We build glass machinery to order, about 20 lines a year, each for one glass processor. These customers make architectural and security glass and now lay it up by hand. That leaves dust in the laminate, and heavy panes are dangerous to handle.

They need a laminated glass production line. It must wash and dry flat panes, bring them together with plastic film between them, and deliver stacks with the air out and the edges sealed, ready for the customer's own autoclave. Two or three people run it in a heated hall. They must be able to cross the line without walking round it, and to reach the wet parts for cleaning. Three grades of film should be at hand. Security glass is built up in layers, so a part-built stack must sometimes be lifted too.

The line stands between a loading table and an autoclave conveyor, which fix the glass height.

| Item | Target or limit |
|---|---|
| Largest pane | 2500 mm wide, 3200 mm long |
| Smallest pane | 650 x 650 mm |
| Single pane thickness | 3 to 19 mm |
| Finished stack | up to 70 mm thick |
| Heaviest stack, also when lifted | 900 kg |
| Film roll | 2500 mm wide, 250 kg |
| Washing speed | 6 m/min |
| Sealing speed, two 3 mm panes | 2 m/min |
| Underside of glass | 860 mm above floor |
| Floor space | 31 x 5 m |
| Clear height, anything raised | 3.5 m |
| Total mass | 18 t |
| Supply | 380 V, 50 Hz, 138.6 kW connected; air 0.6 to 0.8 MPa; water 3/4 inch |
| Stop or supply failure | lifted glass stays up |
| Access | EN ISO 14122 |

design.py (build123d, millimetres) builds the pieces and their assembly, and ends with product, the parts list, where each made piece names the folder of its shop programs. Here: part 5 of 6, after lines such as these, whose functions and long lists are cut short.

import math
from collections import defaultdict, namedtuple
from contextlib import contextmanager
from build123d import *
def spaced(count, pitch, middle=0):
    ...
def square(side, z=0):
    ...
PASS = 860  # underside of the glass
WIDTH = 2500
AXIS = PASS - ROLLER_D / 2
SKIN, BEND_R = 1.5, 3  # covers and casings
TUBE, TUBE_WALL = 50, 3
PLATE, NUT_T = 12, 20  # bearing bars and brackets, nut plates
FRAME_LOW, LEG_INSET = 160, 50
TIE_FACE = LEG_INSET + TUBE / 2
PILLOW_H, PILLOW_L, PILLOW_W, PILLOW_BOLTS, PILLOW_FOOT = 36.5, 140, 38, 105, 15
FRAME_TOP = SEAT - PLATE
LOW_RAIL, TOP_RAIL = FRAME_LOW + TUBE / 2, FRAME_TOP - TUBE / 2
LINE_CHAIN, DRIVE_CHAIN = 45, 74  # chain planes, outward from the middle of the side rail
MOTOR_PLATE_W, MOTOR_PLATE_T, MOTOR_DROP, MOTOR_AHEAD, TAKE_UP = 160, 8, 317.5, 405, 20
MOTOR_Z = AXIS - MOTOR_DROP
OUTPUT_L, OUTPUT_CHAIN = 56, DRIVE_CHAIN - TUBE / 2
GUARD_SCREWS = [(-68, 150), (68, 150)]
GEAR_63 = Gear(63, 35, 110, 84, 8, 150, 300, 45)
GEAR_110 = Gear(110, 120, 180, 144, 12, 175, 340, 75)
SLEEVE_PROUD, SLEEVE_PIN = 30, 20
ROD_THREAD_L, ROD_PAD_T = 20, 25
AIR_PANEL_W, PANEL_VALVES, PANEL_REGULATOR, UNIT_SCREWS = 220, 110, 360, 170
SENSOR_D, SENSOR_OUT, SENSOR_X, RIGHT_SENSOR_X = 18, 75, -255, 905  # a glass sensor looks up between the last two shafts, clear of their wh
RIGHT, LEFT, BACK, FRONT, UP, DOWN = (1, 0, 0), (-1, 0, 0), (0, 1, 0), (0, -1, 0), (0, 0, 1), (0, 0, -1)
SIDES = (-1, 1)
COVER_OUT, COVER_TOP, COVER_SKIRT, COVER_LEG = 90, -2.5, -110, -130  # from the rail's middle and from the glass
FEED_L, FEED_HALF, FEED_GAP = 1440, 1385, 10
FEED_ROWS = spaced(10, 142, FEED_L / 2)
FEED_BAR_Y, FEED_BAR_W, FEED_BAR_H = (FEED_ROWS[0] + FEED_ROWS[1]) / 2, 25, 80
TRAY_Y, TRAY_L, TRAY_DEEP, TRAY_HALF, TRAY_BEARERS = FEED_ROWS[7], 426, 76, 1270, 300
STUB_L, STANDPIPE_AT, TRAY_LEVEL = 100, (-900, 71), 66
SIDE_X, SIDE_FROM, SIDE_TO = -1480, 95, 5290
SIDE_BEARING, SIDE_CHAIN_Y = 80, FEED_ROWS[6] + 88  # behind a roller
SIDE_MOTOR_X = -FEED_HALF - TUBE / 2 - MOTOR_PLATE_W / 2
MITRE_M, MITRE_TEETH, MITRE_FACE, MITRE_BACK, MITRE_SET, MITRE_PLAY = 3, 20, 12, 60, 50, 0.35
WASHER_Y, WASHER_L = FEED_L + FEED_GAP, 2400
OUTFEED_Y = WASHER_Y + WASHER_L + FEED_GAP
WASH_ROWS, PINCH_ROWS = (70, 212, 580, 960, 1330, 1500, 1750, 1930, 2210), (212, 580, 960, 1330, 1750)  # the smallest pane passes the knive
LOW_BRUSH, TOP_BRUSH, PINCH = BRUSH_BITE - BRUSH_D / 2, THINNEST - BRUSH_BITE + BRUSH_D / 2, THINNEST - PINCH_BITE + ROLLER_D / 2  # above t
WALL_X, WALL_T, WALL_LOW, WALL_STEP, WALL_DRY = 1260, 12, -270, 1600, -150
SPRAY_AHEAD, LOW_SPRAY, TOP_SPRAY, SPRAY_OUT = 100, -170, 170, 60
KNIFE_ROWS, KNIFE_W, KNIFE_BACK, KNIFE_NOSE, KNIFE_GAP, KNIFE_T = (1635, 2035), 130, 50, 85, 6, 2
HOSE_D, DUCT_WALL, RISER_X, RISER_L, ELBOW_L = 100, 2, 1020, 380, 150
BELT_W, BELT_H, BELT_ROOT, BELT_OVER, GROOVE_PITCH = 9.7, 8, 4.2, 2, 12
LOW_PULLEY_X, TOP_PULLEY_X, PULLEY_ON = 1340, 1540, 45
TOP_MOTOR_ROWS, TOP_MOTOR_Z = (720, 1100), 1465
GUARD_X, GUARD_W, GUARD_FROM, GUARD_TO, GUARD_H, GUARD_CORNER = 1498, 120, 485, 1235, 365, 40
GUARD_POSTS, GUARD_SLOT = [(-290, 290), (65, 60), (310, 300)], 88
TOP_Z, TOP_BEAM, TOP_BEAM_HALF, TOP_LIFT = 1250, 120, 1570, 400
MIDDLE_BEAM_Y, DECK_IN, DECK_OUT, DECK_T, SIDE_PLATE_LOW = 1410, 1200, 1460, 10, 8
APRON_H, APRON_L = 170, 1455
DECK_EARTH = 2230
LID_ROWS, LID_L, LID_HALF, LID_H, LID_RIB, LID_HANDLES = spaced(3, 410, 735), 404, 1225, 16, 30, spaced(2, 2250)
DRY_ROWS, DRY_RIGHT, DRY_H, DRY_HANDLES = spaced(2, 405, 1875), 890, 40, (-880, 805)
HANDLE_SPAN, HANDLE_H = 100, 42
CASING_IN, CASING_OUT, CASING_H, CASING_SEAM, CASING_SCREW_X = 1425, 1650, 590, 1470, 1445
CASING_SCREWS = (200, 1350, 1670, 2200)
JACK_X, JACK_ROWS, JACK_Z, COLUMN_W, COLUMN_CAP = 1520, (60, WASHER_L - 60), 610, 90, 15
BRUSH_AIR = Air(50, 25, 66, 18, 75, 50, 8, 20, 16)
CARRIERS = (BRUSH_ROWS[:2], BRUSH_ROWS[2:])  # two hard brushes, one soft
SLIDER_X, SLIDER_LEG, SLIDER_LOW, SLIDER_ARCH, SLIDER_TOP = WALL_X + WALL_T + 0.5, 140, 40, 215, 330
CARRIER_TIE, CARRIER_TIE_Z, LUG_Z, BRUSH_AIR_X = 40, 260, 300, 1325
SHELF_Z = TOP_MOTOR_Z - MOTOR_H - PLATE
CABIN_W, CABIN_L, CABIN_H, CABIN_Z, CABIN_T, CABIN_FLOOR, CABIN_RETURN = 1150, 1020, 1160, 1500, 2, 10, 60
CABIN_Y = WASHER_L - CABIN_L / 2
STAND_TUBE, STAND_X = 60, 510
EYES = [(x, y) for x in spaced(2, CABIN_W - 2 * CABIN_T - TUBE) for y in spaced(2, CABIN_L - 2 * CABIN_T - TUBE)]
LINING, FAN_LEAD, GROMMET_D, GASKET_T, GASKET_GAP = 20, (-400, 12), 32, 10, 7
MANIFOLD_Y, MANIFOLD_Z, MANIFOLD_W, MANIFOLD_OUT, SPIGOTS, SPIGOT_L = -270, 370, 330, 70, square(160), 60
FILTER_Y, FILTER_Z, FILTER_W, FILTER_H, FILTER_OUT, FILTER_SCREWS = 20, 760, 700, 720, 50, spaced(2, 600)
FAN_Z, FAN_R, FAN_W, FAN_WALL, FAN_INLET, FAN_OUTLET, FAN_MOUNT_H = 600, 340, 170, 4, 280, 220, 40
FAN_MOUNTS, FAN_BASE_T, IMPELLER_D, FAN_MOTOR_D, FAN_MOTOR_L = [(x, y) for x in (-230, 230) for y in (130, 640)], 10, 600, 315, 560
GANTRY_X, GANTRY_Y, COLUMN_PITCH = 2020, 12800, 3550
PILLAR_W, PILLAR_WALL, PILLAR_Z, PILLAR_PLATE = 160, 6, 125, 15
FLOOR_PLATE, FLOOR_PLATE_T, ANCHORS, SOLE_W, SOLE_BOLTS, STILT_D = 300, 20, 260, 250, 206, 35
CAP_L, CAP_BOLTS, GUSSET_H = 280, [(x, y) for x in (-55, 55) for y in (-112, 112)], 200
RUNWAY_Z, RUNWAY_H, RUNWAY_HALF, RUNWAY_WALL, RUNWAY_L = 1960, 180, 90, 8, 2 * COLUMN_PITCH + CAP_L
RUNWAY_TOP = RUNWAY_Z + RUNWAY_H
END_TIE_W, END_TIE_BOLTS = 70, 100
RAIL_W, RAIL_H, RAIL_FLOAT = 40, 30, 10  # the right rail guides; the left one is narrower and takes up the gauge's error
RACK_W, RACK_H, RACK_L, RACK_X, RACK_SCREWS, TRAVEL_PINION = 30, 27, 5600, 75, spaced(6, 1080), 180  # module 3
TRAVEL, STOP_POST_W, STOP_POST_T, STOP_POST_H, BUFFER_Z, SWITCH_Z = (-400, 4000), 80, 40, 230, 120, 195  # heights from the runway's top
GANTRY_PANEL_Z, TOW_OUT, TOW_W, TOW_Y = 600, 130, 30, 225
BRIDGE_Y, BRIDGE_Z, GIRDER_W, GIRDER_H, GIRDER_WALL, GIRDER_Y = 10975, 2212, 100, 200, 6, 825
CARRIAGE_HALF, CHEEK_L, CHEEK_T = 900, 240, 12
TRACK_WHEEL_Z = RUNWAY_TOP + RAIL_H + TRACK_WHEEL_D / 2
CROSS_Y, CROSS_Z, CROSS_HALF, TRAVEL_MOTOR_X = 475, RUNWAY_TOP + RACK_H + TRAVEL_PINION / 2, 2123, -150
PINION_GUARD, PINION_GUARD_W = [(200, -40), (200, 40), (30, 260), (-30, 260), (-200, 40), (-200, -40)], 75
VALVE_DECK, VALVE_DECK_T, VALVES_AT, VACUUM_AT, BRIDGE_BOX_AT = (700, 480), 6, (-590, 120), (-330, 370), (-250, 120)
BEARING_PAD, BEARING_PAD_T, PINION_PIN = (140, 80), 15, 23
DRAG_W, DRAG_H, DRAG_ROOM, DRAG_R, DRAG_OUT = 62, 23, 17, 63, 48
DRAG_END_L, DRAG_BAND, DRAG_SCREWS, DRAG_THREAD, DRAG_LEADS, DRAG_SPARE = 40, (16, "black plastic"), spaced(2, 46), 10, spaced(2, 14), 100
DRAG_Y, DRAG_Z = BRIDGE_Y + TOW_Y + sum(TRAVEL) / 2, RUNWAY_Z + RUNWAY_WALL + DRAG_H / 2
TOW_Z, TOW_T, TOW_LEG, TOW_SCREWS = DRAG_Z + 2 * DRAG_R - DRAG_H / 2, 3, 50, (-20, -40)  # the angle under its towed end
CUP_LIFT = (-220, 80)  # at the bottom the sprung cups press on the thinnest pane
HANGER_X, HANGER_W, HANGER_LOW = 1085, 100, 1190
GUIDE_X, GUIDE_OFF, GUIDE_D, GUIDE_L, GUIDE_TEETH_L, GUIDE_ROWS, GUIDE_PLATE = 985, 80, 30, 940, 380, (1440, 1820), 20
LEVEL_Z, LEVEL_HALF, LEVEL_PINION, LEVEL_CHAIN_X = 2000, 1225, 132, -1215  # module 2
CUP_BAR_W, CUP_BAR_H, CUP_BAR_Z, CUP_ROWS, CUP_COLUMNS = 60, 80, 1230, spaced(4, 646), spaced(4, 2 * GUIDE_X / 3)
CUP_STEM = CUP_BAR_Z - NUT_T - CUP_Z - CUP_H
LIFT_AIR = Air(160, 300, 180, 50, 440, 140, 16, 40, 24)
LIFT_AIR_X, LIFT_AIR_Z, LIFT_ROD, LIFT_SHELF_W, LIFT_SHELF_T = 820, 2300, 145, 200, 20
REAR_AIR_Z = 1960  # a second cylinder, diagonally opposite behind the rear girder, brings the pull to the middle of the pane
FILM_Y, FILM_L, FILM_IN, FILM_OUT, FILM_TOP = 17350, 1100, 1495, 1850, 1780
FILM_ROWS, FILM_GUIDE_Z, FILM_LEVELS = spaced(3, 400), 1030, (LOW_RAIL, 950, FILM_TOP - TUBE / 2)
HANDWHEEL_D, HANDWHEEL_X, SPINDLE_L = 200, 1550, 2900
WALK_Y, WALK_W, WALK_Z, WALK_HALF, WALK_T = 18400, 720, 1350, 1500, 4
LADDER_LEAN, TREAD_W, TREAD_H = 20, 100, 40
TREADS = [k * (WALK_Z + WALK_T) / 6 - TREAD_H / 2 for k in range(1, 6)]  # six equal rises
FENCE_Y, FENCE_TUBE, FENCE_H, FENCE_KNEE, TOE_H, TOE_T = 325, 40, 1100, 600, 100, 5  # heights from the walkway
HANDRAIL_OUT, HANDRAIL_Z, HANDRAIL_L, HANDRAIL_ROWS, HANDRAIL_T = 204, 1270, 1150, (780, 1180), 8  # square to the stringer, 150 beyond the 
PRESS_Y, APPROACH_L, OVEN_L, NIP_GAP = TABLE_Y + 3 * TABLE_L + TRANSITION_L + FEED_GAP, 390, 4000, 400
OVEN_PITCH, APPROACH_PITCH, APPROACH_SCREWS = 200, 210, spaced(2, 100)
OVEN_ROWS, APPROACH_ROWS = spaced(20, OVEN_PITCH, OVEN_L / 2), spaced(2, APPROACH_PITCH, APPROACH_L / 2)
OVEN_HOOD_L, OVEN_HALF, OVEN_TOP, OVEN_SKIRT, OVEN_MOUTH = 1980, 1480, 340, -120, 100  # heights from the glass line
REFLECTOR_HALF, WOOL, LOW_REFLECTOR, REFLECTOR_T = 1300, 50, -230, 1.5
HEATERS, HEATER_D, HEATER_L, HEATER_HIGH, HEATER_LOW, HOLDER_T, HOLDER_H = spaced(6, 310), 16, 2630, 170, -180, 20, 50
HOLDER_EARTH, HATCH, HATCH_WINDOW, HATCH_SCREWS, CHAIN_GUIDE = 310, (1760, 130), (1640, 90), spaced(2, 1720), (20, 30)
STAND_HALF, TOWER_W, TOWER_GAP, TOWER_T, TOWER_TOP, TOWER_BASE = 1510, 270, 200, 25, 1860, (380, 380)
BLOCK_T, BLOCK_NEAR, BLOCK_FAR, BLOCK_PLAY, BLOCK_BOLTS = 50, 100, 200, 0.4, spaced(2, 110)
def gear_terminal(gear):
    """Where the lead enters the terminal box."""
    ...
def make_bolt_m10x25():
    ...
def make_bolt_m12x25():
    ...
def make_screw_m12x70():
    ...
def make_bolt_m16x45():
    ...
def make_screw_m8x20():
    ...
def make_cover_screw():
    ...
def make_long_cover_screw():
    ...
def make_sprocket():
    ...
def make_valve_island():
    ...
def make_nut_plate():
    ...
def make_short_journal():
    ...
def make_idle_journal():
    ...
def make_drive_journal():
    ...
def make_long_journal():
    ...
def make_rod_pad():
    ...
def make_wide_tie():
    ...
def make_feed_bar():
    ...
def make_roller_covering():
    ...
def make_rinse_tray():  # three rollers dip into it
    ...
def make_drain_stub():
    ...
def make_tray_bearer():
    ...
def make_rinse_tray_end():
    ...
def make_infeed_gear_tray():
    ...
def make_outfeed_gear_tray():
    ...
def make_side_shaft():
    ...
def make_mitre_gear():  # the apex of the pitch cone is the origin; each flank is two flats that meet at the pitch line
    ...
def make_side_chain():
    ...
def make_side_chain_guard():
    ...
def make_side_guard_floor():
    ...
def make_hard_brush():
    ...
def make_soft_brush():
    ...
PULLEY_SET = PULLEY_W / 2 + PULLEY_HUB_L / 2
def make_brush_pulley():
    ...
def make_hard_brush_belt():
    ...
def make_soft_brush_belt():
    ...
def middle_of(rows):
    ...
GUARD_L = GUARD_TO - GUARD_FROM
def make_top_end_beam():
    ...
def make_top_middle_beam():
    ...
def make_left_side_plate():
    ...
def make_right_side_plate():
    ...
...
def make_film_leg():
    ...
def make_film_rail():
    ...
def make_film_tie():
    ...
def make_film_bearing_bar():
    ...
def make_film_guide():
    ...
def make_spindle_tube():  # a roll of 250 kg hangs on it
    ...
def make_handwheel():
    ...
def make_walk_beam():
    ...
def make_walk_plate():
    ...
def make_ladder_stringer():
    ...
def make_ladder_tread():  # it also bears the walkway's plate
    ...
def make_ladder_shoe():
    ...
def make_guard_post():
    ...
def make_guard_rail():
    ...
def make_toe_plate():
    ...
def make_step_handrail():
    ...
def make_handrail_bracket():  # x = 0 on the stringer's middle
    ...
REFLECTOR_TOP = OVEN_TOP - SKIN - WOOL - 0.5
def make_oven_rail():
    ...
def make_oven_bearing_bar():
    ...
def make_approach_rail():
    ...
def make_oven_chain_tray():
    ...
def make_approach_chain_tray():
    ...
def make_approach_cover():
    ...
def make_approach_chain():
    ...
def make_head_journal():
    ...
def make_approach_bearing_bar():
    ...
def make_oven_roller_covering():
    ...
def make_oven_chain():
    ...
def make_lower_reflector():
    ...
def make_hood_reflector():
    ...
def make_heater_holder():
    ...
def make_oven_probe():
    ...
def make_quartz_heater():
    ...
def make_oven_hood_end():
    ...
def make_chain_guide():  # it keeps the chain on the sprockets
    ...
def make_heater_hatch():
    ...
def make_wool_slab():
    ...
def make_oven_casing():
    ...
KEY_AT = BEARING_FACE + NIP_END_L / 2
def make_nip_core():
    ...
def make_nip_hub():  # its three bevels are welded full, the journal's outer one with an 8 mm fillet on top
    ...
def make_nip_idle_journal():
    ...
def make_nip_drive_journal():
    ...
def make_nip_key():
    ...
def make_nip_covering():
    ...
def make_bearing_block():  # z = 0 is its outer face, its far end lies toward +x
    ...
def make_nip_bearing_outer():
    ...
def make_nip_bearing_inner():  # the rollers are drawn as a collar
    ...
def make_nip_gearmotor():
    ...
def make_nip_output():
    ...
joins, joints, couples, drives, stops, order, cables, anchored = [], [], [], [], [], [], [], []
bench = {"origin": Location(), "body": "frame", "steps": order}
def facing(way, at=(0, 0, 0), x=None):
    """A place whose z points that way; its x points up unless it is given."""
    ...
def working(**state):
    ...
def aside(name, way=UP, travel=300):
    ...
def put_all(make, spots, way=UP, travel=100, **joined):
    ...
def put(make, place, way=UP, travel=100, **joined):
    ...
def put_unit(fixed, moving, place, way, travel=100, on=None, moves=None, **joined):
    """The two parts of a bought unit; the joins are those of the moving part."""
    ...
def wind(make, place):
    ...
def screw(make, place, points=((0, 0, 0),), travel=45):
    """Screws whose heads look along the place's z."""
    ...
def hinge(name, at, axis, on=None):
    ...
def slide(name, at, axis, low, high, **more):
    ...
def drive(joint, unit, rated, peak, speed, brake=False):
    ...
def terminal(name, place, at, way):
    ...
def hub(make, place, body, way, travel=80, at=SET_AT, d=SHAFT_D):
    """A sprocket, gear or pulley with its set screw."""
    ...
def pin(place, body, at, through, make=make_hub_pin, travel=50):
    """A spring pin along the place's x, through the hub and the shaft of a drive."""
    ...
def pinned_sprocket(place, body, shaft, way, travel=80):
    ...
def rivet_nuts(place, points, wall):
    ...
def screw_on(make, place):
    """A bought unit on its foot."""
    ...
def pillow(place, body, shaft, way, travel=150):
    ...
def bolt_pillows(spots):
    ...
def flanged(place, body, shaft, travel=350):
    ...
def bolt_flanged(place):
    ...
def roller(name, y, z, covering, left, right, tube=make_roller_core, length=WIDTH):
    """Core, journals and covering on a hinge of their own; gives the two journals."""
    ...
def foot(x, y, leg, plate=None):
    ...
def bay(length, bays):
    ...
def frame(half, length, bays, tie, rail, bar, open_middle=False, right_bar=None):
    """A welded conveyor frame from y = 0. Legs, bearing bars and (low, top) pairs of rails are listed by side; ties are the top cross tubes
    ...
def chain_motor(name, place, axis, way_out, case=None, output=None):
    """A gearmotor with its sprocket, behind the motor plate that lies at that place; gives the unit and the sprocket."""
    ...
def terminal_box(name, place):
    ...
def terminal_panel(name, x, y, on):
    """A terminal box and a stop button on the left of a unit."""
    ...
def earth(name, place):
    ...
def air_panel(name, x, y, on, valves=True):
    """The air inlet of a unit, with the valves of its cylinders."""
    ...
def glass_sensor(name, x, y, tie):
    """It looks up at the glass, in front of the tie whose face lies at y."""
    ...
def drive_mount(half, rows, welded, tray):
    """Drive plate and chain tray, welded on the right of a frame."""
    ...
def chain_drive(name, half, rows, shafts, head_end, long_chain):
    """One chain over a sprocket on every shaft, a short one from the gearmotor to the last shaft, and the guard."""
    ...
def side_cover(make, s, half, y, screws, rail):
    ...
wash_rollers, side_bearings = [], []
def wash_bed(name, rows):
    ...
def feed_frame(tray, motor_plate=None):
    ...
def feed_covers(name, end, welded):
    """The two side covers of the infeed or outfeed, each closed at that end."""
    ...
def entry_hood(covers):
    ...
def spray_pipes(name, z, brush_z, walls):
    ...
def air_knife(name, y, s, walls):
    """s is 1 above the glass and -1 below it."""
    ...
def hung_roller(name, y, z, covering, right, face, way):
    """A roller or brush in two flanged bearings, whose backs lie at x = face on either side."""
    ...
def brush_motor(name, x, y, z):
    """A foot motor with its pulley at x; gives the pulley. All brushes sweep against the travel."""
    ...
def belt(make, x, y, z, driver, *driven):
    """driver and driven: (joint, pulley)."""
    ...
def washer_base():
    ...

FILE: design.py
def side_shaft():
    shaft, gears = hinge("side shaft", (SIDE_X, 0, AXIS), BACK), {y: (name, gear) for name, y, gear in wash_rollers}
    chain_y = OUTFEED_Y + SIDE_CHAIN_Y
    with aside(shaft, [(0, 10, 0), (0, 0, 500)]):
        bar = put(make_side_shaft, facing(BACK, (SIDE_X, SIDE_FROM, AXIS)), body=shaft)
        for y in sorted([*gears, *side_bearings, chain_y]):
            travel = SIDE_TO - y + 60
            if y in gears:
                pinion = hub(make_mitre_gear, facing(BACK, (SIDE_X, y, AXIS)) * Rot(0, 0, 180 / MITRE_TEETH), shaft, BACK, travel, MITRE_SET)
                couples.append({"follows": gears[y][0], "drive": shaft, "ratio": 1, "between": [gears[y][1], pinion]})
            elif y == chain_y:
                driven = pinned_sprocket(facing(FRONT, (SIDE_X, y, AXIS)), shaft, bar, BACK, travel)
            else:
                pillow(Pos(SIDE_X, y, AXIS) * Rot(0, 0, 90), shaft, bar, BACK, travel)
    bolt_pillows([Pos(SIDE_X, y, AXIS) * Rot(0, 0, 90) for y in side_bearings])
    return driven


def lid_with_handles(name, make, y, high, handles, on):
    with aside(name, [(0, 0, LID_RIB + 3), (-55, 0, 0), (0, 0, 78), (-3000, 0, 0)]):
        put(make, Pos(0, y, TOP_Z), rests=on)
        for x, angle in handles:
            place = Pos(x, y, TOP_Z + high) * Rot(0, 0, angle)
            put(make_lid_handle, place)
            screw(make_cover_screw, place * facing(DOWN), [(u, 0, SKIN) for u in spaced(2, HANDLE_SPAN)])


def brush_carrier(name, k, sliders, brush):
    """Two sliders and a tie, hung on a cylinder at each end of each brush; the motor rides on it, so the belt stays tight."""
    rows, motor_y = CARRIERS[k], TOP_MOTOR_ROWS[k]
    carrier = slide(name + " lift", (0, middle_of(rows), TOP_Z), UP, 0, BRUSH_AIR.stroke)
    seats = [facing(DOWN, (s * BRUSH_AIR_X, y, TOP_Z), (s, 0, 0)) for s in SIDES for y in rows]
    with working(body=carrier):
        tie = put(make_carrier_tie, Pos(0, middle_of(rows), PASS + CARRIER_TIE_Z), LEFT, 2900)
        for s, make in zip(SIDES, sliders):
            plate = put(make, Pos(s * (SLIDER_X + PLATE / 2), rows[0], PASS), DOWN if s > 0 else [(-70, 0, 0), (0, 0, -550)], 550, weld=tie)
            put_all(make_slider_lug, [facing(UP, (s * BRUSH_AIR_X, y, PASS + LUG_Z), (s, 0, 0)) for y in rows], (s, 0, 0), 300, weld=plate)
    for seat in seats:
        unit = put_unit(make_brush_cylinder, make_brush_cylinder_rod, seat, UP, 150, moves=carrier)
        screw(make_screw_m8x20, seat, square(BRUSH_AIR.bolts, DECK_T))
    drive(carrier, unit, 990 * len(seats), 1320 * len(seats), 50)
    with working(body=carrier):
        put(make_motor_shelf, Pos(TOP_PULLEY_X - PULLEY_ON, motor_y, SHELF_Z + PLATE), weld=plate)
        wheels = [(name + "es", brush_motor(name + "es", TOP_PULLEY_X, motor_y, TOP_MOTOR_Z))]
        for n, y in enumerate(rows):
            body = f"upper {name} {n + 1}"
            for seat in hung_roller(body, y, PASS + TOP_BRUSH, brush, make_long_journal, SLIDER_X + PLATE, DOWN)[0]:
                bolt_flanged(seat)
            wheels.append((body, hub(make_brush_pulley, facing(LEFT, (TOP_PULLEY_X, y, PASS + TOP_BRUSH)), body, RIGHT, at=PULLEY_SET)))
    return carrier, wheels


def blower_box(beams):
    with working(origin=bench["origin"] * Pos(0, CABIN_Y, CABIN_Z + CABIN_FLOOR)):
        legs, under = [], -CABIN_FLOOR
        for y, beam in zip(spaced(2, CABIN_L - STAND_TUBE), beams):
            legs.append(put_all(make_stand_leg, [Pos(s * STAND_X, y, under - STAND_H / 2) for s in SIDES], weld=beam))
            prop = put(make_stand_prop, Pos(0, y, under - STAND_H / 2 - 20), weld=beam)
            put(make_stand_tie, Pos(0, y, under - 20), weld=[prop, *legs[-1]])
        rails = [put(make_stand_rail, Pos(s * STAND_X, 0, under - 20), weld=pair) for s, pair in zip(SIDES, zip(*legs))]
        floor = put(make_cabin_floor, Pos(), weld=rails)
        walls = [put(make_cabin_wall, facing(UP, (0, s * CABIN_L / 2, 0), (-s, 0, 0)), weld=floor) for s in SIDES]
        inlet, outlet = [put(side, Pos(s * CABIN_W / 2, 0, 0), (s, 0, 0), weld=[floor, *walls]) for s, side in zip(SIDES, (make_cabin_inlet_side, make_cabin_outlet_side))]
        place = facing(RIGHT, (CABIN_W / 2, MANIFOLD_Y, MANIFOLD_Z), BACK)
        manifold = put(make_manifold, place, RIGHT, weld=outlet)
        put_all(make_manifold_end, [place * Pos(0, y, 0) for y in spaced(2, MANIFOLD_W + CABIN_T)], RIGHT, weld=manifold)
        put_all(make_hose_spigot, [place * Pos(u, v, MANIFOLD_OUT) for u, v, _ in SPIGOTS], RIGHT, weld=manifold)
        for k, (u, v, _) in enumerate(SPIGOTS):
            terminal(f"spigot {k}", place, (u, v, MANIFOLD_OUT + SPIGOT_L), UP)
        place = facing(LEFT, (-CABIN_W / 2, FILTER_Y, FILTER_Z), FRONT)
        stiles = put_all(make_filter_stile, [place * Pos(x, 0, FILTER_OUT / 2) for x in spaced(2, FILTER_W - 25)], LEFT, weld=inlet)
        put_all(make_filter_rail, [place * Pos(0, y, FILTER_OUT / 2) for y in spaced(2, FILTER_H - 25)], LEFT, weld=stiles)
        for x, y in EYES:
            put(make_eye_plate, Pos(x, y, CABIN_H - PLATE), weld=walls[y > 0])
        for x, stile in zip(spaced(2, FILTER_W - 25), stiles):
            rivet_nuts(place, [(x, y, FILTER_OUT) for y in FILTER_SCREWS], stile)
        put(make_air_filter, place, LEFT)
        put(make_louvre_panel, place * Pos(0, 0, FILTER_OUT), LEFT)
        screw(make_long_cover_screw, place, [(x, y, FILTER_OUT + SKIN) for x in spaced(2, FILTER_W - 25) for y in FILTER_SCREWS])
        for s, wall in zip(SIDES, walls):
            put(make_sound_lining, Pos(0, s * (CABIN_L / 2 - CABIN_T - LINING / 2), CABIN_H / 2), [(0, -s * 200, 0), (0, 0, CABIN_H)], glue=wall)
        put(make_outlet_gasket, Pos(CABIN_W / 2 - CABIN_T, MANIFOLD_Y, MANIFOLD_Z), [(-100, 0, 0), (0, 0, CABIN_H)], glue=outlet)
        put(make_grommet, Pos(*FAN_LEAD), UP, CABIN_H + 50, press=floor)
        fan = Pos(0, MANIFOLD_Y, FAN_Z)
        put_all(make_fan_mount, [Pos(x, y + MANIFOLD_Y, 0) for x, y in FAN_MOUNTS], UP, CABIN_H + 50)
        drive(hinge("blower", fan.position, FRONT), put_unit(make_blower, make_impeller, fan, UP, CABIN_H, moves="blower"), 60, 130, 17400)
        screw(make_bolt_m10x25, Pos(0, MANIFOLD_Y, FAN_MOUNT_H + FAN_BASE_T), FAN_MOUNTS, CABIN_H)
        terminal("blower", fan, (-0.27 * FAN_MOTOR_D, FAN_W / 2 + 0.2 * FAN_MOTOR_L + 0.27 * FAN_MOTOR_D, 0.62 * FAN_MOTOR_D), LEFT)
        put(make_cabin_roof, Pos(0, 0, CABIN_H))
        screw(make_eye_bolt, Pos(0, 0, CABIN_H + CABIN_T), EYES)

def washer_top():
    beam_z, deck_z = TOP_Z - TOP_BEAM / 2, TOP_Z - DECK_T / 2
    middle = put(make_top_middle_beam, Pos(0, MIDDLE_BEAM_Y, beam_z))
    walls = [put(wall, Pos(s * (WALL_X + WALL_T / 2), 0, PASS), (s, 0, 0), weld=middle) for s, wall in zip(SIDES, (make_left_side_plate, make_right_side_plate))]
    beams = [put(make_top_end_beam, Pos(0, y, beam_z), (0, e, 0), weld=walls) for e, y in zip(SIDES, JACK_ROWS)]
    for e, y, beam in zip(SIDES, JACK_ROWS, beams):
        put_all(make_rod_pad, [Pos(s * JACK_X, y, TOP_Z - TOP_BEAM - ROD_PAD_T) for s in SIDES], DOWN, weld=beam)
        for x in spaced(2, APRON_L):
            put(make_apron, facing(UP, (x, y + e * TOP_BEAM / 2, TOP_Z - TOP_BEAM), (-e, 0, 0)), (0, e, 0), weld=beam)
    decks = [put(make, facing((0, 0, s), (s * BRUSH_AIR_X, 0, deck_z), (s, 0, 0)), weld=[wall, *beams]) for s, make, wall in zip(SIDES, (make_left_deck, make_right_deck), walls)]
    duct_deck = put(make_duct_deck, Pos(RISER_X, KNIFE_ROWS[0], TOP_Z), weld=decks[1])
    spray_pipes("upper", TOP_SPRAY, TOP_BRUSH, walls)
    for k, y in enumerate(KNIFE_ROWS):
        air_knife(f"upper knife {k + 1}", y, 1, walls)
    carriers = [brush_carrier("hard brush", 0, (make_hard_brush_slider, make_hard_motor_slider), make_hard_brush),
                brush_carrier("soft brush", 1, (make_soft_brush_slider, make_soft_motor_slider), make_soft_brush)]
    for k, y in enumerate(PINCH_ROWS):
        for seat in hung_roller(f"pinch roller {k + 1}", y, PASS + PINCH, make_roller_covering, make_short_journal, WALL_X + WALL_T, DOWN)[0]:
            bolt_flanged(seat)
    blower_box((middle, beams[1]))
    earth("washer top", Pos(-BRUSH_AIR_X, DECK_EARTH, TOP_Z))
    guard = Pos(GUARD_X, GUARD_FROM + GUARD_L / 2, TOP_Z + SKIN)
    for s, front, cap in ((-1, make_left_front_casing, make_left_casing_end), (1, make_right_front_casing, make_right_casing_end)):
        for e, make, y in ((-1, front, CASING_SEAM / 2), (1, make_rear_casing, (CASING_SEAM + WASHER_L) / 2)):
            with aside(f"casing {s} {e}", (s, 0, 0)):
                sheet = put(make, facing(UP, (s * CASING_OUT, y, TOP_Z), (s, 0, 0)))
                put(cap, facing(UP, (s * CASING_OUT, WASHER_L / 2 + e * (WASHER_L + SKIN) / 2, TOP_Z), (s, 0, 0)), (0, e, 0), weld=sheet)
                if make is make_right_front_casing:
                    back = put(make_belt_guard_back, guard, weld=sheet)
                    put_all(make_belt_guard_post, [guard * facing(RIGHT, (GUARD_W, u, v)) for u, v in GUARD_POSTS], RIGHT, weld=back)
        screw(make_cover_screw, Pos(s * CASING_SCREW_X, 0, TOP_Z + SKIN), [(0, y) for y in CASING_SCREWS])
    for (carrier, wheels), rows, make, off in zip(carriers, CARRIERS, (make_hard_brush_belt, make_soft_brush_belt), spaced(2, GROOVE_PITCH)):
        with working(body=carrier):
            belt(make, TOP_PULLEY_X + off, rows[0], PASS + TOP_BRUSH, *wheels)
    with aside("belt guard", RIGHT):
        put(make_belt_guard_face, guard * Pos(GUARD_W, 0, 0), RIGHT, weld=put(make_belt_guard_band, guard))
    screw(make_cover_screw, guard * facing(RIGHT, (GUARD_W + SKIN, 0, 0), BACK), GUARD_POSTS)
    for k, y in enumerate(LID_ROWS):
        lid_with_handles(f"wet lid {k + 1}", make_wet_lid, y, LID_H, [(x, 90) for x in LID_HANDLES], decks)
    for k, y in enumerate(DRY_ROWS):
        lid_with_handles(f"dry lid {k + 1}", make_dry_lid, y, DRY_H, zip(DRY_HANDLES, (0, 90)), [decks[0], duct_deck])


def washer():
    with working(origin=Pos(0, WASHER_Y, 0)), aside("washer base", UP, 100):
        washer_base()
    with aside("infeed", FRONT, 100):
        welded = infeed = feed_frame(make_infeed_gear_tray)
        put(make_feed_bar, Pos(0, FEED_BAR_Y, FRAME_TOP + FEED_BAR_H / 2), weld=list(welded.bars.values()))
        bearers = put_all(make_tray_bearer, [Pos(0, y, TOP_RAIL - TUBE) for y in spaced(2, TRAY_BEARERS, TRAY_Y)], DOWN, weld=[welded.rails[s][0][1] for s in SIDES])
        with aside("rinse tray", UP, 200):
            tray = put(make_rinse_tray, Pos(0, TRAY_Y, FRAME_TOP - TUBE), rests=bearers)
            for s in SIDES:
                put(make_rinse_tray_end, Pos(s * (TRAY_HALF + SKIN / 2), TRAY_Y, FRAME_TOP - TUBE + TRAY_DEEP / 2), (s, 0, 0), weld=tray)
            standpipe = Pos(*STANDPIPE_AT) * facing(DOWN, (0, TRAY_Y, FRAME_TOP - TUBE + TRAY_LEVEL))
            put(make_drain_stub, standpipe, weld=tray)
            terminal("standpipe", standpipe, (0, 0, STUB_L), UP)
        wash_bed("infeed", FEED_ROWS)
    with working(origin=Pos(0, OUTFEED_Y, 0)), aside("outfeed", BACK, 100):
        plate = facing(BACK, (SIDE_MOTOR_X, SIDE_CHAIN_Y - OUTPUT_CHAIN, MOTOR_Z), LEFT)
        welded = feed_frame(make_outfeed_gear_tray, plate)
        air_panel("washer", -FEED_HALF - TUBE / 2, 1250, welded.rails[-1][0])
        glass_sensor("washer", SENSOR_X, FEED_L - TIE_FACE, welded.ties[-1])
        terminal_panel("washer", -FEED_HALF - TUBE / 2, 350, welded.rails[-1][0])
        unit, driver = chain_motor("washer rollers", plate * Rot(0, 0, 180), BACK, (-600, 0, 0))
        drive("washer rollers", unit, 250, 375, 180)  # 8 m/min at 54 Hz
        wash_bed("outfeed", FEED_ROWS)
    driven = side_shaft()
    with working(origin=Pos(0, OUTFEED_Y, 0)):
        couples.append({"follows": "side shaft", "drive": "washer rollers", "between": [driven, driver], "belt": wind(make_side_chain, plate * Pos(0, 0, OUTPUT_CHAIN))})
        with aside("side chain guard", [(0, 70, 0), (-300, 0, 0)]):
            put(make_side_guard_floor, plate * Pos(0, FRAME_LOW - MOTOR_Z, MOTOR_PLATE_T), DOWN, weld=put(make_side_chain_guard, plate * Pos(0, 0, MOTOR_PLATE_T)))
        screw(make_cover_screw, plate * Pos(0, 0, MOTOR_PLATE_T + SKIN), GUARD_SCREWS)
        feed_covers("outfeed", 1, welded)
    entry_hood(feed_covers("infeed", -1, infeed))
    with working(origin=Pos(0, WASHER_Y, 0), body="washer top"), aside("washer top", UP, 800):
        washer_top()


def column(x, y):
    with working(origin=Pos(x, y, 0)):
        anchored.append(put(make_floor_plate, Pos()))
        put_all(make_column_stilt, [Pos(*p) for p in square(SOLE_BOLTS, PILLAR_Z - PILLAR_PLATE)], weld=anchored[-1])
        with aside(f"column {x} {y}"):
            tube = put(make_gantry_column, Pos(0, 0, PILLAR_Z + PILLAR_H / 2))
            put(make_column_sole, Pos(0, 0, PILLAR_Z), DOWN, weld=tube)
            cap = put(make_column_cap, Pos(0, 0, RUNWAY_Z), weld=tube)
            for s in SIDES:
                put(make_column_gusset, facing(UP, (0, s * PILLAR_W / 2, RUNWAY_Z - PILLAR_PLATE), (s, 0, 0)), (0, s, 0), weld=[tube, cap])
            if x < 0 and y == GANTRY_Y:
                air_panel("gantry", -PILLAR_W / 2, 0, tube, valves=False)
                with working(origin=Pos(x, y, GANTRY_PANEL_Z)):
                    terminal_panel("gantry", -PILLAR_W / 2, 0, tube)
        screw(make_bolt_m16x45, Pos(), square(SOLE_BOLTS, PILLAR_Z), 50)


def runway(s):
    """Gives its rack and its two buffers."""
    for y in spaced(3, COLUMN_PITCH, GANTRY_Y):
        column(s * GANTRY_X, y)
    with working(origin=Pos(s * GANTRY_X, GANTRY_Y, 0)):
        middle, buffers = RUNWAY_Z + RUNWAY_H / 2, []
        with aside(f"runway {s}"):
            inner = outer = ()
            for e in SIDES:
                at, handed = (0, e * RUNWAY_L / 4, middle), s == e
                inner = put(make_left_hand_rack_channel if handed else make_right_hand_rack_channel, facing(UP, at, (-s, 0, 0)), weld=inner)
                outer = put(make_right_hand_channel if handed else make_left_hand_channel, facing(UP, at, (s, 0, 0)), (s, 0, 0), weld=outer)
                joins.append([outer, inner, "weld"])
                rail = put(make_track_rail if s > 0 else make_narrow_rail, Pos(0, RAIL_JOINT + e * RAIL_L / 2, RUNWAY_TOP + RAIL_H / 2), weld=[inner, outer])
                put(make_runway_end_plate, facing((0, e, 0), (0, e * RUNWAY_L / 2, middle)), (0, e, 0), weld=[inner, outer])
                place = facing((0, -e, 0), (0, RAIL_JOINT + e * RAIL_L, RUNWAY_TOP))
                put(make_stop_post, place, weld=[rail, inner, outer])
                buffers.append(put(make_buffer, place * Pos(BUFFER_Z, 0, 0), (0, -e, 0)))
                if s < 0:
                    put(make_limit_sensor, place * Pos(SWITCH_Z, 0, 0), (0, -e, 0))
                    terminal(f"limit {e}", place, (SWITCH_Z, 0, -45), DOWN)
            rack = put(make_travel_rack, Pos(-s * RACK_X, 0, RUNWAY_TOP))
            screw(make_screw_m8x20, Pos(-s * RACK_X, 0, RUNWAY_TOP + PLATE), [(0, y) for y in RACK_SCREWS])
        for u, v in CAP_BOLTS:
            put_all(make_bolt_m12x25, [Pos(u, y + v, RUNWAY_Z + RUNWAY_WALL) for y in spaced(3, COLUMN_PITCH)], [(0, 0, 30), (2 * u, 0, 0)])
    return rack, buffers


def bridge_frame():
    """The yellow weldment; gives the bumper plates of the right end carriage."""
    girders = put_all(make_bridge_girder, [Pos(0, e * GIRDER_Y, GIRDER_Z) for e in SIDES])
    carriages = [put(make_end_carriage, Pos(s * GANTRY_X, 0, GIRDER_Z), (s, 0, 0), weld=girders) for s in SIDES]
    for s, carriage in zip(SIDES, carriages):
        bumpers = []
        put(make_bearing_pad, facing((s, 0, 0), (s * (GANTRY_X + GIRDER_W / 2), CROSS_Y, CROSS_Z), BACK), (s, 0, 0), weld=carriage)
        if s < 0:
            put(make_tow_arm, Pos(-GANTRY_X - GIRDER_W / 2, TOW_Y, BRIDGE_Z), LEFT, weld=carriage)
        for e, girder in zip(SIDES, girders):
            cheeks = put_all(make_wheel_cheek, [Pos(x, e * (CARRIAGE_HALF + CHEEK_L / 2), TRACK_WHEEL_Z) for x in spaced(2, GIRDER_W - CHEEK_T, s * GANTRY_X)], (0, e, 0), weld=carriage)
            bumpers.append(put(make_bumper_plate, Pos(s * GANTRY_X, e * (CARRIAGE_HALF + CHEEK_L + CHEEK_T / 2), GIRDER_Z), (0, e, 0), weld=cheeks))
            hanger = put(make_hanger_post, facing(UP, (s * HANGER_X, e * GIRDER_Y, HANGER_LOW + HANGER_L / 2), (s, 0, 0)), DOWN, weld=girder)
            put(make_bearing_pad, facing((s, 0, 0), (s * (HANGER_X + HANGER_W / 2), e * GIRDER_Y, LEVEL_Z)), (s, 0, 0), weld=hanger)
            put_all(make_guide_bracket, [facing((0, 0, s), (s * GUIDE_X, e * GIRDER_Y + GUIDE_OFF, z), (s, 0, 0)) for z in GUIDE_ROWS], (-s, 0, 0), weld=hanger)
    for e, seat, girder in zip(SIDES, LIFT_SEATS, girders):
        cheeks = put_all(make_rear_shelf_cheek if e > 0 else make_front_shelf_cheek, [seat * Pos(x, 0, 0) for x in spaced(2, LIFT_SHELF_W + CHEEK_T)], (0, e, 0), weld=girder)
        put(make_lift_cylinder_shelf, seat, (0, e, 0), 250, weld=cheeks)
    put(make_travel_motor_plate, TRAVEL_SEAT, FRONT, weld=girders[1])
    put(make_valve_deck, DECK_CORNER, weld=[girders[0], carriage])
    place = Pos(GANTRY_X - GIRDER_W / 2, CROSS_Y, CROSS_Z)
    put(make_pinion_guard_gable, place, RIGHT, weld=put(make_pinion_guard, place, LEFT, weld=carriage))
    place = Pos(GIRDER_W / 2 - GANTRY_X, CROSS_Y, CROSS_Z)
    put(make_low_pinion_guard_side, place * Pos(PINION_GUARD_W, 0, 0), RIGHT, weld=put(make_low_pinion_guard, place, RIGHT, weld=carriages[0]))
    return bumpers

LIFT_SEATS = [facing(UP, (-e * LIFT_AIR_X, e * CUP_ROWS[-1], z), (-e, 0, 0)) for e, z in zip(SIDES, (LIFT_AIR_Z, REAR_AIR_Z))]
TRAVEL_SEAT = facing(RIGHT, (TRAVEL_MOTOR_X, CROSS_Y, CROSS_Z), FRONT)
DECK_CORNER = Pos(GANTRY_X + GIRDER_W / 2 - 15, 15 - GIRDER_Y - GIRDER_W / 2, BRIDGE_Z + GIRDER_H)


def through_shaft(make, body, y, z, face, hubs, upright=False):
    """A shaft pushed through its hubs, (copy, place, pin's z), and then two flanged bearings on the faces at x = face."""
    shaft = put(make, facing(RIGHT, (0, y, z)), RIGHT, 2 * face + 300, body=body)
    for s in SIDES:
        seat = facing((s, 0, 0), (s * face, y, z), UP if upright else BACK)
        flanged(seat, body, shaft, 120)
        bolt_flanged(seat)
    for copy, place, at in hubs:
        pin(place, body, at, [copy, shaft], travel=200)
    return shaft


def cup_frame():
    with aside("cup frame", DOWN, 1100):
        bars = put_all(make_cup_bar, [Pos(0, y, CUP_BAR_Z + CUP_BAR_H / 2) for y in CUP_ROWS])
        rails = {x: put(make_cup_frame_rail, Pos(x, 0, CUP_BAR_Z + CUP_BAR_H / 2), weld=bars) for x in CUP_COLUMNS[::3]}
        for x, rail in rails.items():
            put_all(make_nut_plate, [Pos(x, e * GIRDER_Y + GUIDE_OFF, CUP_BAR_Z + CUP_BAR_H) for e in SIDES], weld=rail)
        for make, seat, bar in zip((make_front_pull_rod, make_rear_pull_rod), LIFT_SEATS, bars[::3]):
            put(make, seat * Pos(0, 0, -LIFT_ROD), weld=bar)
        seats = [(Pos(x, y, CUP_BAR_Z - NUT_T), rails.get(x, bar)) for y, bar in zip(CUP_ROWS, bars) for x in CUP_COLUMNS]
        for seat, tube in seats:
            put(make_nut_plate, seat, DOWN, weld=tube)
        for k, (seat, tube) in enumerate(seats):
            put_unit(make_cup_stem, make_suction_cup, seat, DOWN)
            terminal(f"cup {k}", seat, (0, 34, 14 - CUP_STEM), BACK)
        seat = facing(UP, (GUIDE_X, 0, CUP_BAR_Z + CUP_BAR_H), BACK)
        rivet_nuts(seat, [(x, 0) for x in spaced(2, UNIT_SCREWS)], rails[CUP_COLUMNS[-1]])
        put(make_vacuum_distributor, seat)
        screw(make_long_cover_screw, seat, [(x, 0, 4) for x in spaced(2, UNIT_SCREWS)])


def bridge(rack, buffers):
    bumpers = bridge_frame()
    stops.extend({"joint": "gantry travel", "at": end, "between": pair} for end, pair in zip(TRAVEL, zip(bumpers, buffers)))
    for s, side in zip(SIDES, ("left", "right")):
        for e, end in zip(SIDES, ("front", "rear")):
            with working(origin=bench["origin"] * Pos(s * GANTRY_X, e * (CARRIAGE_HALF + CHEEK_L / 2), TRACK_WHEEL_Z)):
                body = hinge(f"{end} {side} track wheel", (0, 0, 0), LEFT)
                wheel = put(make_track_wheel, facing(RIGHT), UP, 300, body=body)
                joins.append([through_shaft(make_wheel_axle, body, 0, 0, GIRDER_W / 2, []), wheel, "press"])
                couples.append({"follows": body, "drive": "gantry travel", "between": [wheel, "Track rail-1" if s > 0 else "Narrow rail-1"], "friction": True})
    body = hinge("cross shaft", (0, CROSS_Y, CROSS_Z), LEFT)
    unit = put_unit(make_travel_gearmotor, make_travel_output, TRAVEL_SEAT, LEFT, moves=body)
    drive("gantry travel", unit, 1440, 2500, 500, brake=True)
    screw(make_screw_m8x20, TRAVEL_SEAT, square(GEAR_63.bolts, MOTOR_PLATE_T))
    terminal("travel motor", TRAVEL_SEAT, gear_terminal(GEAR_63), DOWN)
    seats = [facing((-s, 0, 0), (s * (GANTRY_X - RACK_X), CROSS_Y, CROSS_Z), DOWN) for s in SIDES]
    pinions = put_all(make_travel_pinion, seats, DOWN, 300, body=body)
    through_shaft(make_cross_shaft, body, CROSS_Y, CROSS_Z, GANTRY_X + GIRDER_W / 2 + BEARING_PAD_T, [(unit[1], TRAVEL_SEAT, SLEEVE_PIN), *[(*pair, PINION_PIN) for pair in zip(pinions, seats)]])
    couples.append({"follows": body, "drive": "gantry travel", "ratio": 360 / (math.pi * TRAVEL_PINION), "between": [pinions[1], rack], "unit": True})
    for make, at, name, port in ((make_valve_island, VALVES_AT, "valves", (-70, 0, 20)), (make_vacuum_generator, VACUUM_AT, "vacuum", (-170, 0, 240))):
        place = DECK_CORNER * Pos(*at, VALVE_DECK_T)
        screw_on(make, place)
        terminal(name, place, port, LEFT)
    terminal_box("bridge box", DECK_CORNER * Pos(*BRIDGE_BOX_AT, VALVE_DECK_T) * Rot(0, 0, 180))

    lift = slide("cup lift", (0, 0, CUP_BAR_Z), UP, *CUP_LIFT)
    guides = [(s * GUIDE_X, e * GIRDER_Y + GUIDE_OFF) for s in SIDES for e in SIDES]
    put_all(make_guide_bush, [Pos(x, y, z + GUIDE_PLATE / 2) for x, y in guides for z in GUIDE_ROWS], UP, 60)
    joins.extend([f"Guide bush-{k + 1}", f"Guide bracket-{k + 1}", "press"] for k in range(len(guides) * len(GUIDE_ROWS)))
    with working(body=lift):
        cup_frame()
        racks = put_all(make_guide_rack, [Pos(x, y, CUP_BAR_Z + CUP_BAR_H + NUT_T) for x, y in guides], UP, 1200)
    for end, shelf in zip(("front", "rear"), LIFT_SEATS):
        seat = facing(DOWN, shelf.position)
        unit = put_unit(make_cup_cylinder, make_cup_cylinder_rod, seat, UP, 700, moves=lift)
        screw(make_bolt_m16x45, seat, square(LIFT_AIR.bolts, LIFT_SHELF_T), 50)
        for k, z in enumerate((-LIFT_AIR.cap_l / 2, LIFT_AIR.cap_l / 2 - LIFT_AIR.length)):
            terminal(f"{end} cup cylinder {k}", seat, (LIFT_AIR.cap / 2, 0, z), RIGHT)
    drive(lift, unit, 2 * 11310, 2 * 15080, 100, brake=True)
    level = []  # two shafts, chained together, keep the four racks level
    for e, end in zip(SIDES, ("front", "rear")):
        body = hinge(f"{end} level shaft", (0, e * GIRDER_Y, LEVEL_Z), RIGHT)
        seats = [facing((-s, 0, 0), (s * GUIDE_X, e * GIRDER_Y, LEVEL_Z), FRONT) for s in SIDES]
        pinions = put_all(make_level_pinion, seats, FRONT, 300, body=body)
        shaft = through_shaft(make_level_shaft, body, e * GIRDER_Y, LEVEL_Z, HANGER_X + HANGER_W / 2 + BEARING_PAD_T, [(*pair, PINION_PIN) for pair in zip(pinions, seats)], upright=True)
        level.append((body, pinions[0], pinned_sprocket(facing(RIGHT, (LEVEL_CHAIN_X, e * GIRDER_Y, LEVEL_Z), FRONT), body, shaft, LEFT)))
    couples.append({"follows": level[0][0], "drive": lift, "ratio": 360 / (math.pi * LEVEL_PINION), "between": [level[0][1], racks[0]], "unit": True})
    couples.append({"follows": level[1][0], "drive": level[0][0], "between": [level[1][2], level[0][2]], "belt": wind(make_level_chain, facing(RIGHT, (LEVEL_CHAIN_X, 0, LEVEL_Z), BACK))})


def energy_chain(travel):
    """It goes into the channel from the side, with its angle on, once the bridge stands on the rails."""
    fixed, towed, holes = Pos(-GANTRY_X - DRAG_OUT, DRAG_Y, DRAG_Z), Pos(-GANTRY_X, BRIDGE_Y + TOW_Y, TOW_Z), [(x, 0) for x in DRAG_SCREWS]
    with working(body=travel):
        with aside("energy chain", LEFT, 200):
            put(make_energy_chain_end, towed * Pos(-DRAG_OUT, 0, DRAG_H / 2))
            put(make_tow_angle, towed, DOWN, 60)
            screw(make_cover_screw, towed * facing(DOWN, (-DRAG_OUT, DRAG_END_L / 2, -TOW_T)), holes)
        screw(make_cover_screw, towed * facing(BACK, (TOW_W / 2 - TOW_OUT, TOW_T, 0)), [(z, 0) for z in TOW_SCREWS])
    put(make_energy_chain_end, fixed, LEFT)
    screw(make_long_cover_screw, fixed * facing(DOWN, (0, DRAG_END_L / 2, -DRAG_H / 2 - RUNWAY_WALL)), holes)


def gantry():
    for s in SIDES:
        rack, buffers = runway(s)
    for e in SIDES:
        y = GANTRY_Y + e * (RUNWAY_L / 2 + PILLAR_PLATE)
        put(make_end_tie, facing(UP, (0, y, RUNWAY_Z + RUNWAY_H / 2), (0, e, 0)), (0, e, 0))
        for s in SIDES:
            screw(make_bolt_m12x25, facing((0, e, 0), (s * GANTRY_X, y, RUNWAY_Z + RUNWAY_H / 2)), square(END_TIE_BOLTS, RUNWAY_WALL), 100)
    travel = slide("gantry travel", (0, BRIDGE_Y, TRACK_WHEEL_Z), BACK, *TRAVEL, lifts_off=True)  # its flanged wheels rest on the rails
    with working(origin=Pos(0, BRIDGE_Y, 0), body=travel), aside("bridge", UP, 1400):
        bridge(rack, buffers)
    energy_chain(travel)


def film_holder():
    with working(origin=Pos(0, FILM_Y, 0)), aside("film holder", UP, 1200):
        fronts = []
        for s in SIDES:
            inner, outer = [put_all(make_film_leg, [Pos(s * x, y, (FILM_TOP + FRAME_LOW) / 2) for y in spaced(2, FILM_L)]) for x in (FILM_IN, FILM_OUT)]
            for y, pair in zip(spaced(2, FILM_L), zip(inner, outer)):
                put_all(make_film_tie, [Pos(s * (FILM_IN + FILM_OUT) / 2, y, z) for z in FILM_LEVELS], FRONT, weld=pair)
            for x, legs in ((FILM_OUT, outer), (FILM_IN, inner)):
                low, top = put_all(make_film_rail, [Pos(s * x, 0, z) for z in FILM_LEVELS[::2]], (-s, 0, 0) if x == FILM_IN else (s, 0, 0), weld=legs)
                for y, leg in zip(spaced(2, FILM_L), legs):
                    foot(s * x, y, leg)
            put(make_film_bearing_bar, Pos(s * FILM_IN, 0, FILM_TOP + PLATE / 2), weld=top)
            fronts.append(inner[0])
        put(make_film_guide, facing(RIGHT, (0, -FILM_L / 2, FILM_GUIDE_Z)), FRONT, weld=fronts)
        z = FILM_TOP + PLATE + PILLOW_H
        for k, y in enumerate(FILM_ROWS):
            name = f"film spindle {k + 1}"
            with aside(name):
                for s, end in zip(SIDES, roller(name, y, z, None, make_short_journal, make_short_journal, make_spindle_tube, SPINDLE_L)):
                    pillow(Pos(s * FILM_IN, y, z), name, end, (s, 0, 0))
                hub(make_handwheel, facing(LEFT, (HANDWHEEL_X, y, z)), name, RIGHT)
        bolt_pillows([Pos(s * FILM_IN, y, z) for y in FILM_ROWS for s in SIDES])
    with working(origin=Pos(0, WALK_Y, 0)), aside("crossover", UP, 1900):
        rows, top, deck_top, ends = spaced(2, WALK_W - TUBE), WALK_Z - 2 * TUBE, WALK_Z + WALK_T, {}
        beams = put_all(make_walk_beam, [Pos(0, y, WALK_Z - TUBE) for y in rows])
        bearers = put_all(make_ladder_tread, [Pos(x, 0, WALK_Z - TREAD_H / 2) for x in spaced(6, (2 * WALK_HALF + 40 - TREAD_W) / 5)], weld=beams)
        plate = put(make_walk_plate, Pos(0, 0, WALK_Z), weld=[*beams, *bearers])
        for e in SIDES:
            posts = put_all(make_guard_post, [Pos(x, e * FENCE_Y, deck_top + (FENCE_H - FENCE_TUBE) / 2) for x in spaced(4, 2 * WALK_HALF / 3)], weld=plate)
            put(make_toe_plate, Pos(0, e * (FENCE_Y - (FENCE_TUBE + TOE_T) / 2), deck_top + TOE_H / 2), weld=[plate, *posts])
            put(make_guard_rail, Pos(0, e * FENCE_Y, deck_top + FENCE_H - FENCE_TUBE / 2), weld=posts)
            put(make_guard_rail, Pos(0, e * (FENCE_Y + FENCE_TUBE), deck_top + FENCE_KNEE), (0, e, 0), weld=posts)
            ends[-1, e], ends[1, e] = posts[0], posts[-1]
        for s in SIDES:
            def leaning(y, z):
                return facing(UP, (s * (WALK_HALF + (top - z) * LADDER_RUN), y, z), (s, 0, 0))
            stringers = [put(make_ladder_stringer, leaning(y, (top + FLOOR_PLATE_T) / 2) * Rot(0, -LADDER_LEAN, 0), DOWN, weld=beam) for y, beam in zip(rows, beams)]
            put_all(make_ladder_tread, [leaning(0, z) for z in TREADS], (s, 0, 0), weld=stringers)
            anchored.append(put(make_ladder_shoe, leaning(0, 0), DOWN, weld=stringers))
            for e, y, stringer in zip(SIDES, rows, stringers):  # the handrails run up to the end posts
                brackets = put_all(make_handrail_bracket, [leaning(y + e * (TUBE + HANDRAIL_T) / 2, z) * Rot(0, -LADDER_LEAN, 0) for z in HANDRAIL_ROWS], (0, e, 0), weld=stringer)
                put(make_step_handrail, leaning(e * (FENCE_Y + FENCE_TUBE), HANDRAIL_Z) * Rot(0, -LADDER_LEAN, 0) * Pos(HANDRAIL_OUT, 0, 0), (0, e, 0), weld=[*brackets, ends[s, e]])


def oven_bed(name, rows, right, head=None):
    """Gives the rollers and the right journal of the last one."""
    names = [f"{name} roller {k + 1}" for k in range(len(rows))]
    for body, y in zip(names, rows):
        with aside(body, UP, 200):
            for s, end in zip(SIDES, roller(body, y, AXIS, make_oven_roller_covering, make_idle_journal, head if head and y == rows[-1] else right)):
                pillow(Pos(s * FEED_HALF, y, AXIS), body, end, (s, 0, 0))
    return names, end


def approach(name, start, driven):
    with working(origin=Pos(0, start, 0)), aside(name, BACK, 200):
        welded = frame(FEED_HALF, APPROACH_L, 1, make_wide_tie, make_approach_rail, make_approach_bearing_bar)
        if driven:
            put(make_approach_chain_tray, Pos(FEED_HALF + TUBE / 2, 0, FRAME_TOP), RIGHT, weld=welded.bars[1])
        rollers, _ = oven_bed(name, APPROACH_ROWS, make_drive_journal if driven else make_idle_journal)
        bolt_pillows([Pos(s * FEED_HALF, y, AXIS) for y in APPROACH_ROWS for s in SIDES])
    return rollers, welded.rails[1][0][1]

def lead_in_drive(rollers, rail, first):
    """A short chain from the oven's first roller turns the lead-in."""
    with working(origin=Pos(0, PRESS_Y, 0)):
        x, rows = FEED_HALF + DRIVE_CHAIN, [*APPROACH_ROWS, APPROACH_L + OVEN_ROWS[0]]
        *wheels, driver = [hub(make_sprocket, facing(LEFT, (x, y, AXIS)), body, RIGHT) for y, body in zip(rows, [*rollers, first])]
        loop = wind(make_approach_chain, facing(RIGHT, (x, 0, AXIS), BACK))
        couples.extend({"follows": body, "drive": first, "between": [wheel, driver], "belt": loop} for body, wheel in zip(rollers, wheels))
        side_cover(make_approach_cover, 1, FEED_HALF, APPROACH_L / 2, APPROACH_SCREWS, rail)


def heater_holder(y, z, reflector):
    put(make_heater_holder, Pos(-REFLECTOR_HALF - HOLDER_T / 2, y, PASS + z), LEFT, weld=reflector)


def heater_bank(name, y, z):
    earth(name, facing(LEFT, (-REFLECTOR_HALF - HOLDER_T, y + HOLDER_EARTH, PASS + z)))
    seats = [facing(RIGHT, (-REFLECTOR_HALF - HOLDER_T, y + v, PASS + z)) for v in HEATERS]
    put_all(make_quartz_heater, seats, LEFT, HEATER_L + 200)
    probe = facing(RIGHT, (-REFLECTOR_HALF - HOLDER_T, y, PASS + z))
    put(make_oven_probe, probe, LEFT, 400)
    for k, seat in enumerate([*seats, probe]):
        terminal(f"{name} {k}", seat, (0, 0, -30), DOWN)


def oven(name, start):
    with working(origin=Pos(0, start, 0)), aside(name, BACK, 200):
        welded = frame(FEED_HALF, OVEN_L, 2, make_wide_tie, make_oven_rail, make_oven_bearing_bar)
        drive_mount(FEED_HALF, OVEN_ROWS, welded, make_oven_chain_tray)
        for k, y in enumerate(spaced(2, bay(OVEN_L, 2) + TUBE, OVEN_L / 2)):
            heater_holder(y, HEATER_LOW, put(make_lower_reflector, Pos(0, y, PASS), [(0, 0, -20), (-3000, 0, 0)], weld=[welded.rails[s][k][1] for s in SIDES]))
            heater_bank(f"{name} lower heater {k}", y, HEATER_LOW)
        air_panel(name, -FEED_HALF - TUBE / 2, OVEN_L - AIR_PANEL_W / 2, welded.rails[-1][-1])
        terminal_panel(name, -FEED_HALF - TUBE / 2, OVEN_L / 2, welded.legs[-1][1])
        chain_drive(name, FEED_HALF, OVEN_ROWS, *oven_bed(name, OVEN_ROWS, make_drive_journal, make_head_journal), make_oven_chain)
    return list(welded.bars.values())


def oven_hoods(name, start, bars):
    with working(origin=Pos(0, start, 0)):
        for k, y in enumerate(spaced(2, OVEN_L / 2, OVEN_L / 2)):
            with aside(f"{name} hood {k + 1}", UP if k else [(0, 0, 170), (0, 250, 0), (0, 0, 100)], 200):  # the front one passes under the gap motor
                reflector = put(make_hood_reflector, Pos(0, y, PASS))
                ends = [put(make_oven_hood_end, Pos(0, y + e * (OVEN_HOOD_L - TUBE_WALL) / 2, PASS), (0, e, 0), weld=reflector, rests=bars) for e in SIDES]
                put(make_chain_guide, Pos(FEED_HALF + LINE_CHAIN, y, PASS + COVER_TOP - SKIN + CHAIN_GUIDE[1] / 2), RIGHT, weld=ends)
                heater_holder(y, HEATER_HIGH, reflector)
                put(make_wool_slab, Pos(0, y, PASS + REFLECTOR_TOP), rests=reflector)
                casing = put(make_oven_casing, Pos(0, y, PASS), UP, 500, rests=ends)
                heater_bank(f"{name} upper heater {k}", y, HEATER_HIGH)
                hatch = facing(LEFT, (-OVEN_HALF, y, PASS + HEATER_HIGH), BACK)
                rivet_nuts(hatch, [(v, 0) for v in HATCH_SCREWS], casing)
                put(make_heater_hatch, hatch, LEFT)
                screw(make_long_cover_screw, hatch, [(v, 0, SKIN) for v in HATCH_SCREWS])


def nip_roll(name, z, far, motor):
    """A covered roll in two bearing blocks, whose far ends point that way, with its gearmotor."""
    hinge(name, (0, 0, z), (far[2], 0, 0))
    core = put(make_nip_core, facing(RIGHT, (0, 0, z)), body=name)
    ends = []
    for s, make in zip(SIDES, (make_nip_idle_journal, make_nip_drive_journal)):
        place = facing((s, 0, 0), (s * WIDTH / 2, 0, z), motor)
        with aside(f"{name} end {s}", (s, 0, 0), 100):  # the journal is welded to both faces of the hub before this goes into the core
            boss = put(make_nip_hub, place, (s, 0, 0), body=name, weld=core)
            ends.append(put(make, place, (s, 0, 0), body=name, weld=boss))
    put(make_nip_covering, facing(RIGHT, (0, 0, z)), LEFT, 3000, body=name, glue=core)
    for s, end in zip(SIDES, ends):
        face = facing((s, 0, 0), (s * (STAND_HALF + BLOCK_T / 2), 0, z), far)
        block = put(make_bearing_block, face, (s, 0, 0), 300)
        outer, inner = put_unit(make_nip_bearing_outer, make_nip_bearing_inner, face, (s, 0, 0), 300, moves=name, press=end)
        joins.append([outer, block, "press"])
    put(make_nip_key, place * Pos(0, 0, KEY_AT), motor, body=name)
    seat = facing(LEFT, (STAND_HALF + BLOCK_T / 2, 0, z), motor)
    drive(name, put_unit(make_nip_gearmotor, make_nip_output, seat, RIGHT, 300, moves=name, press=end), 900, 1350, 17)
    screw(make_screw_m12x70, seat, square(GEAR_110.bolts, BLOCK_T), 100)
    terminal(name, seat, gear_terminal(GEAR_110), DOWN)
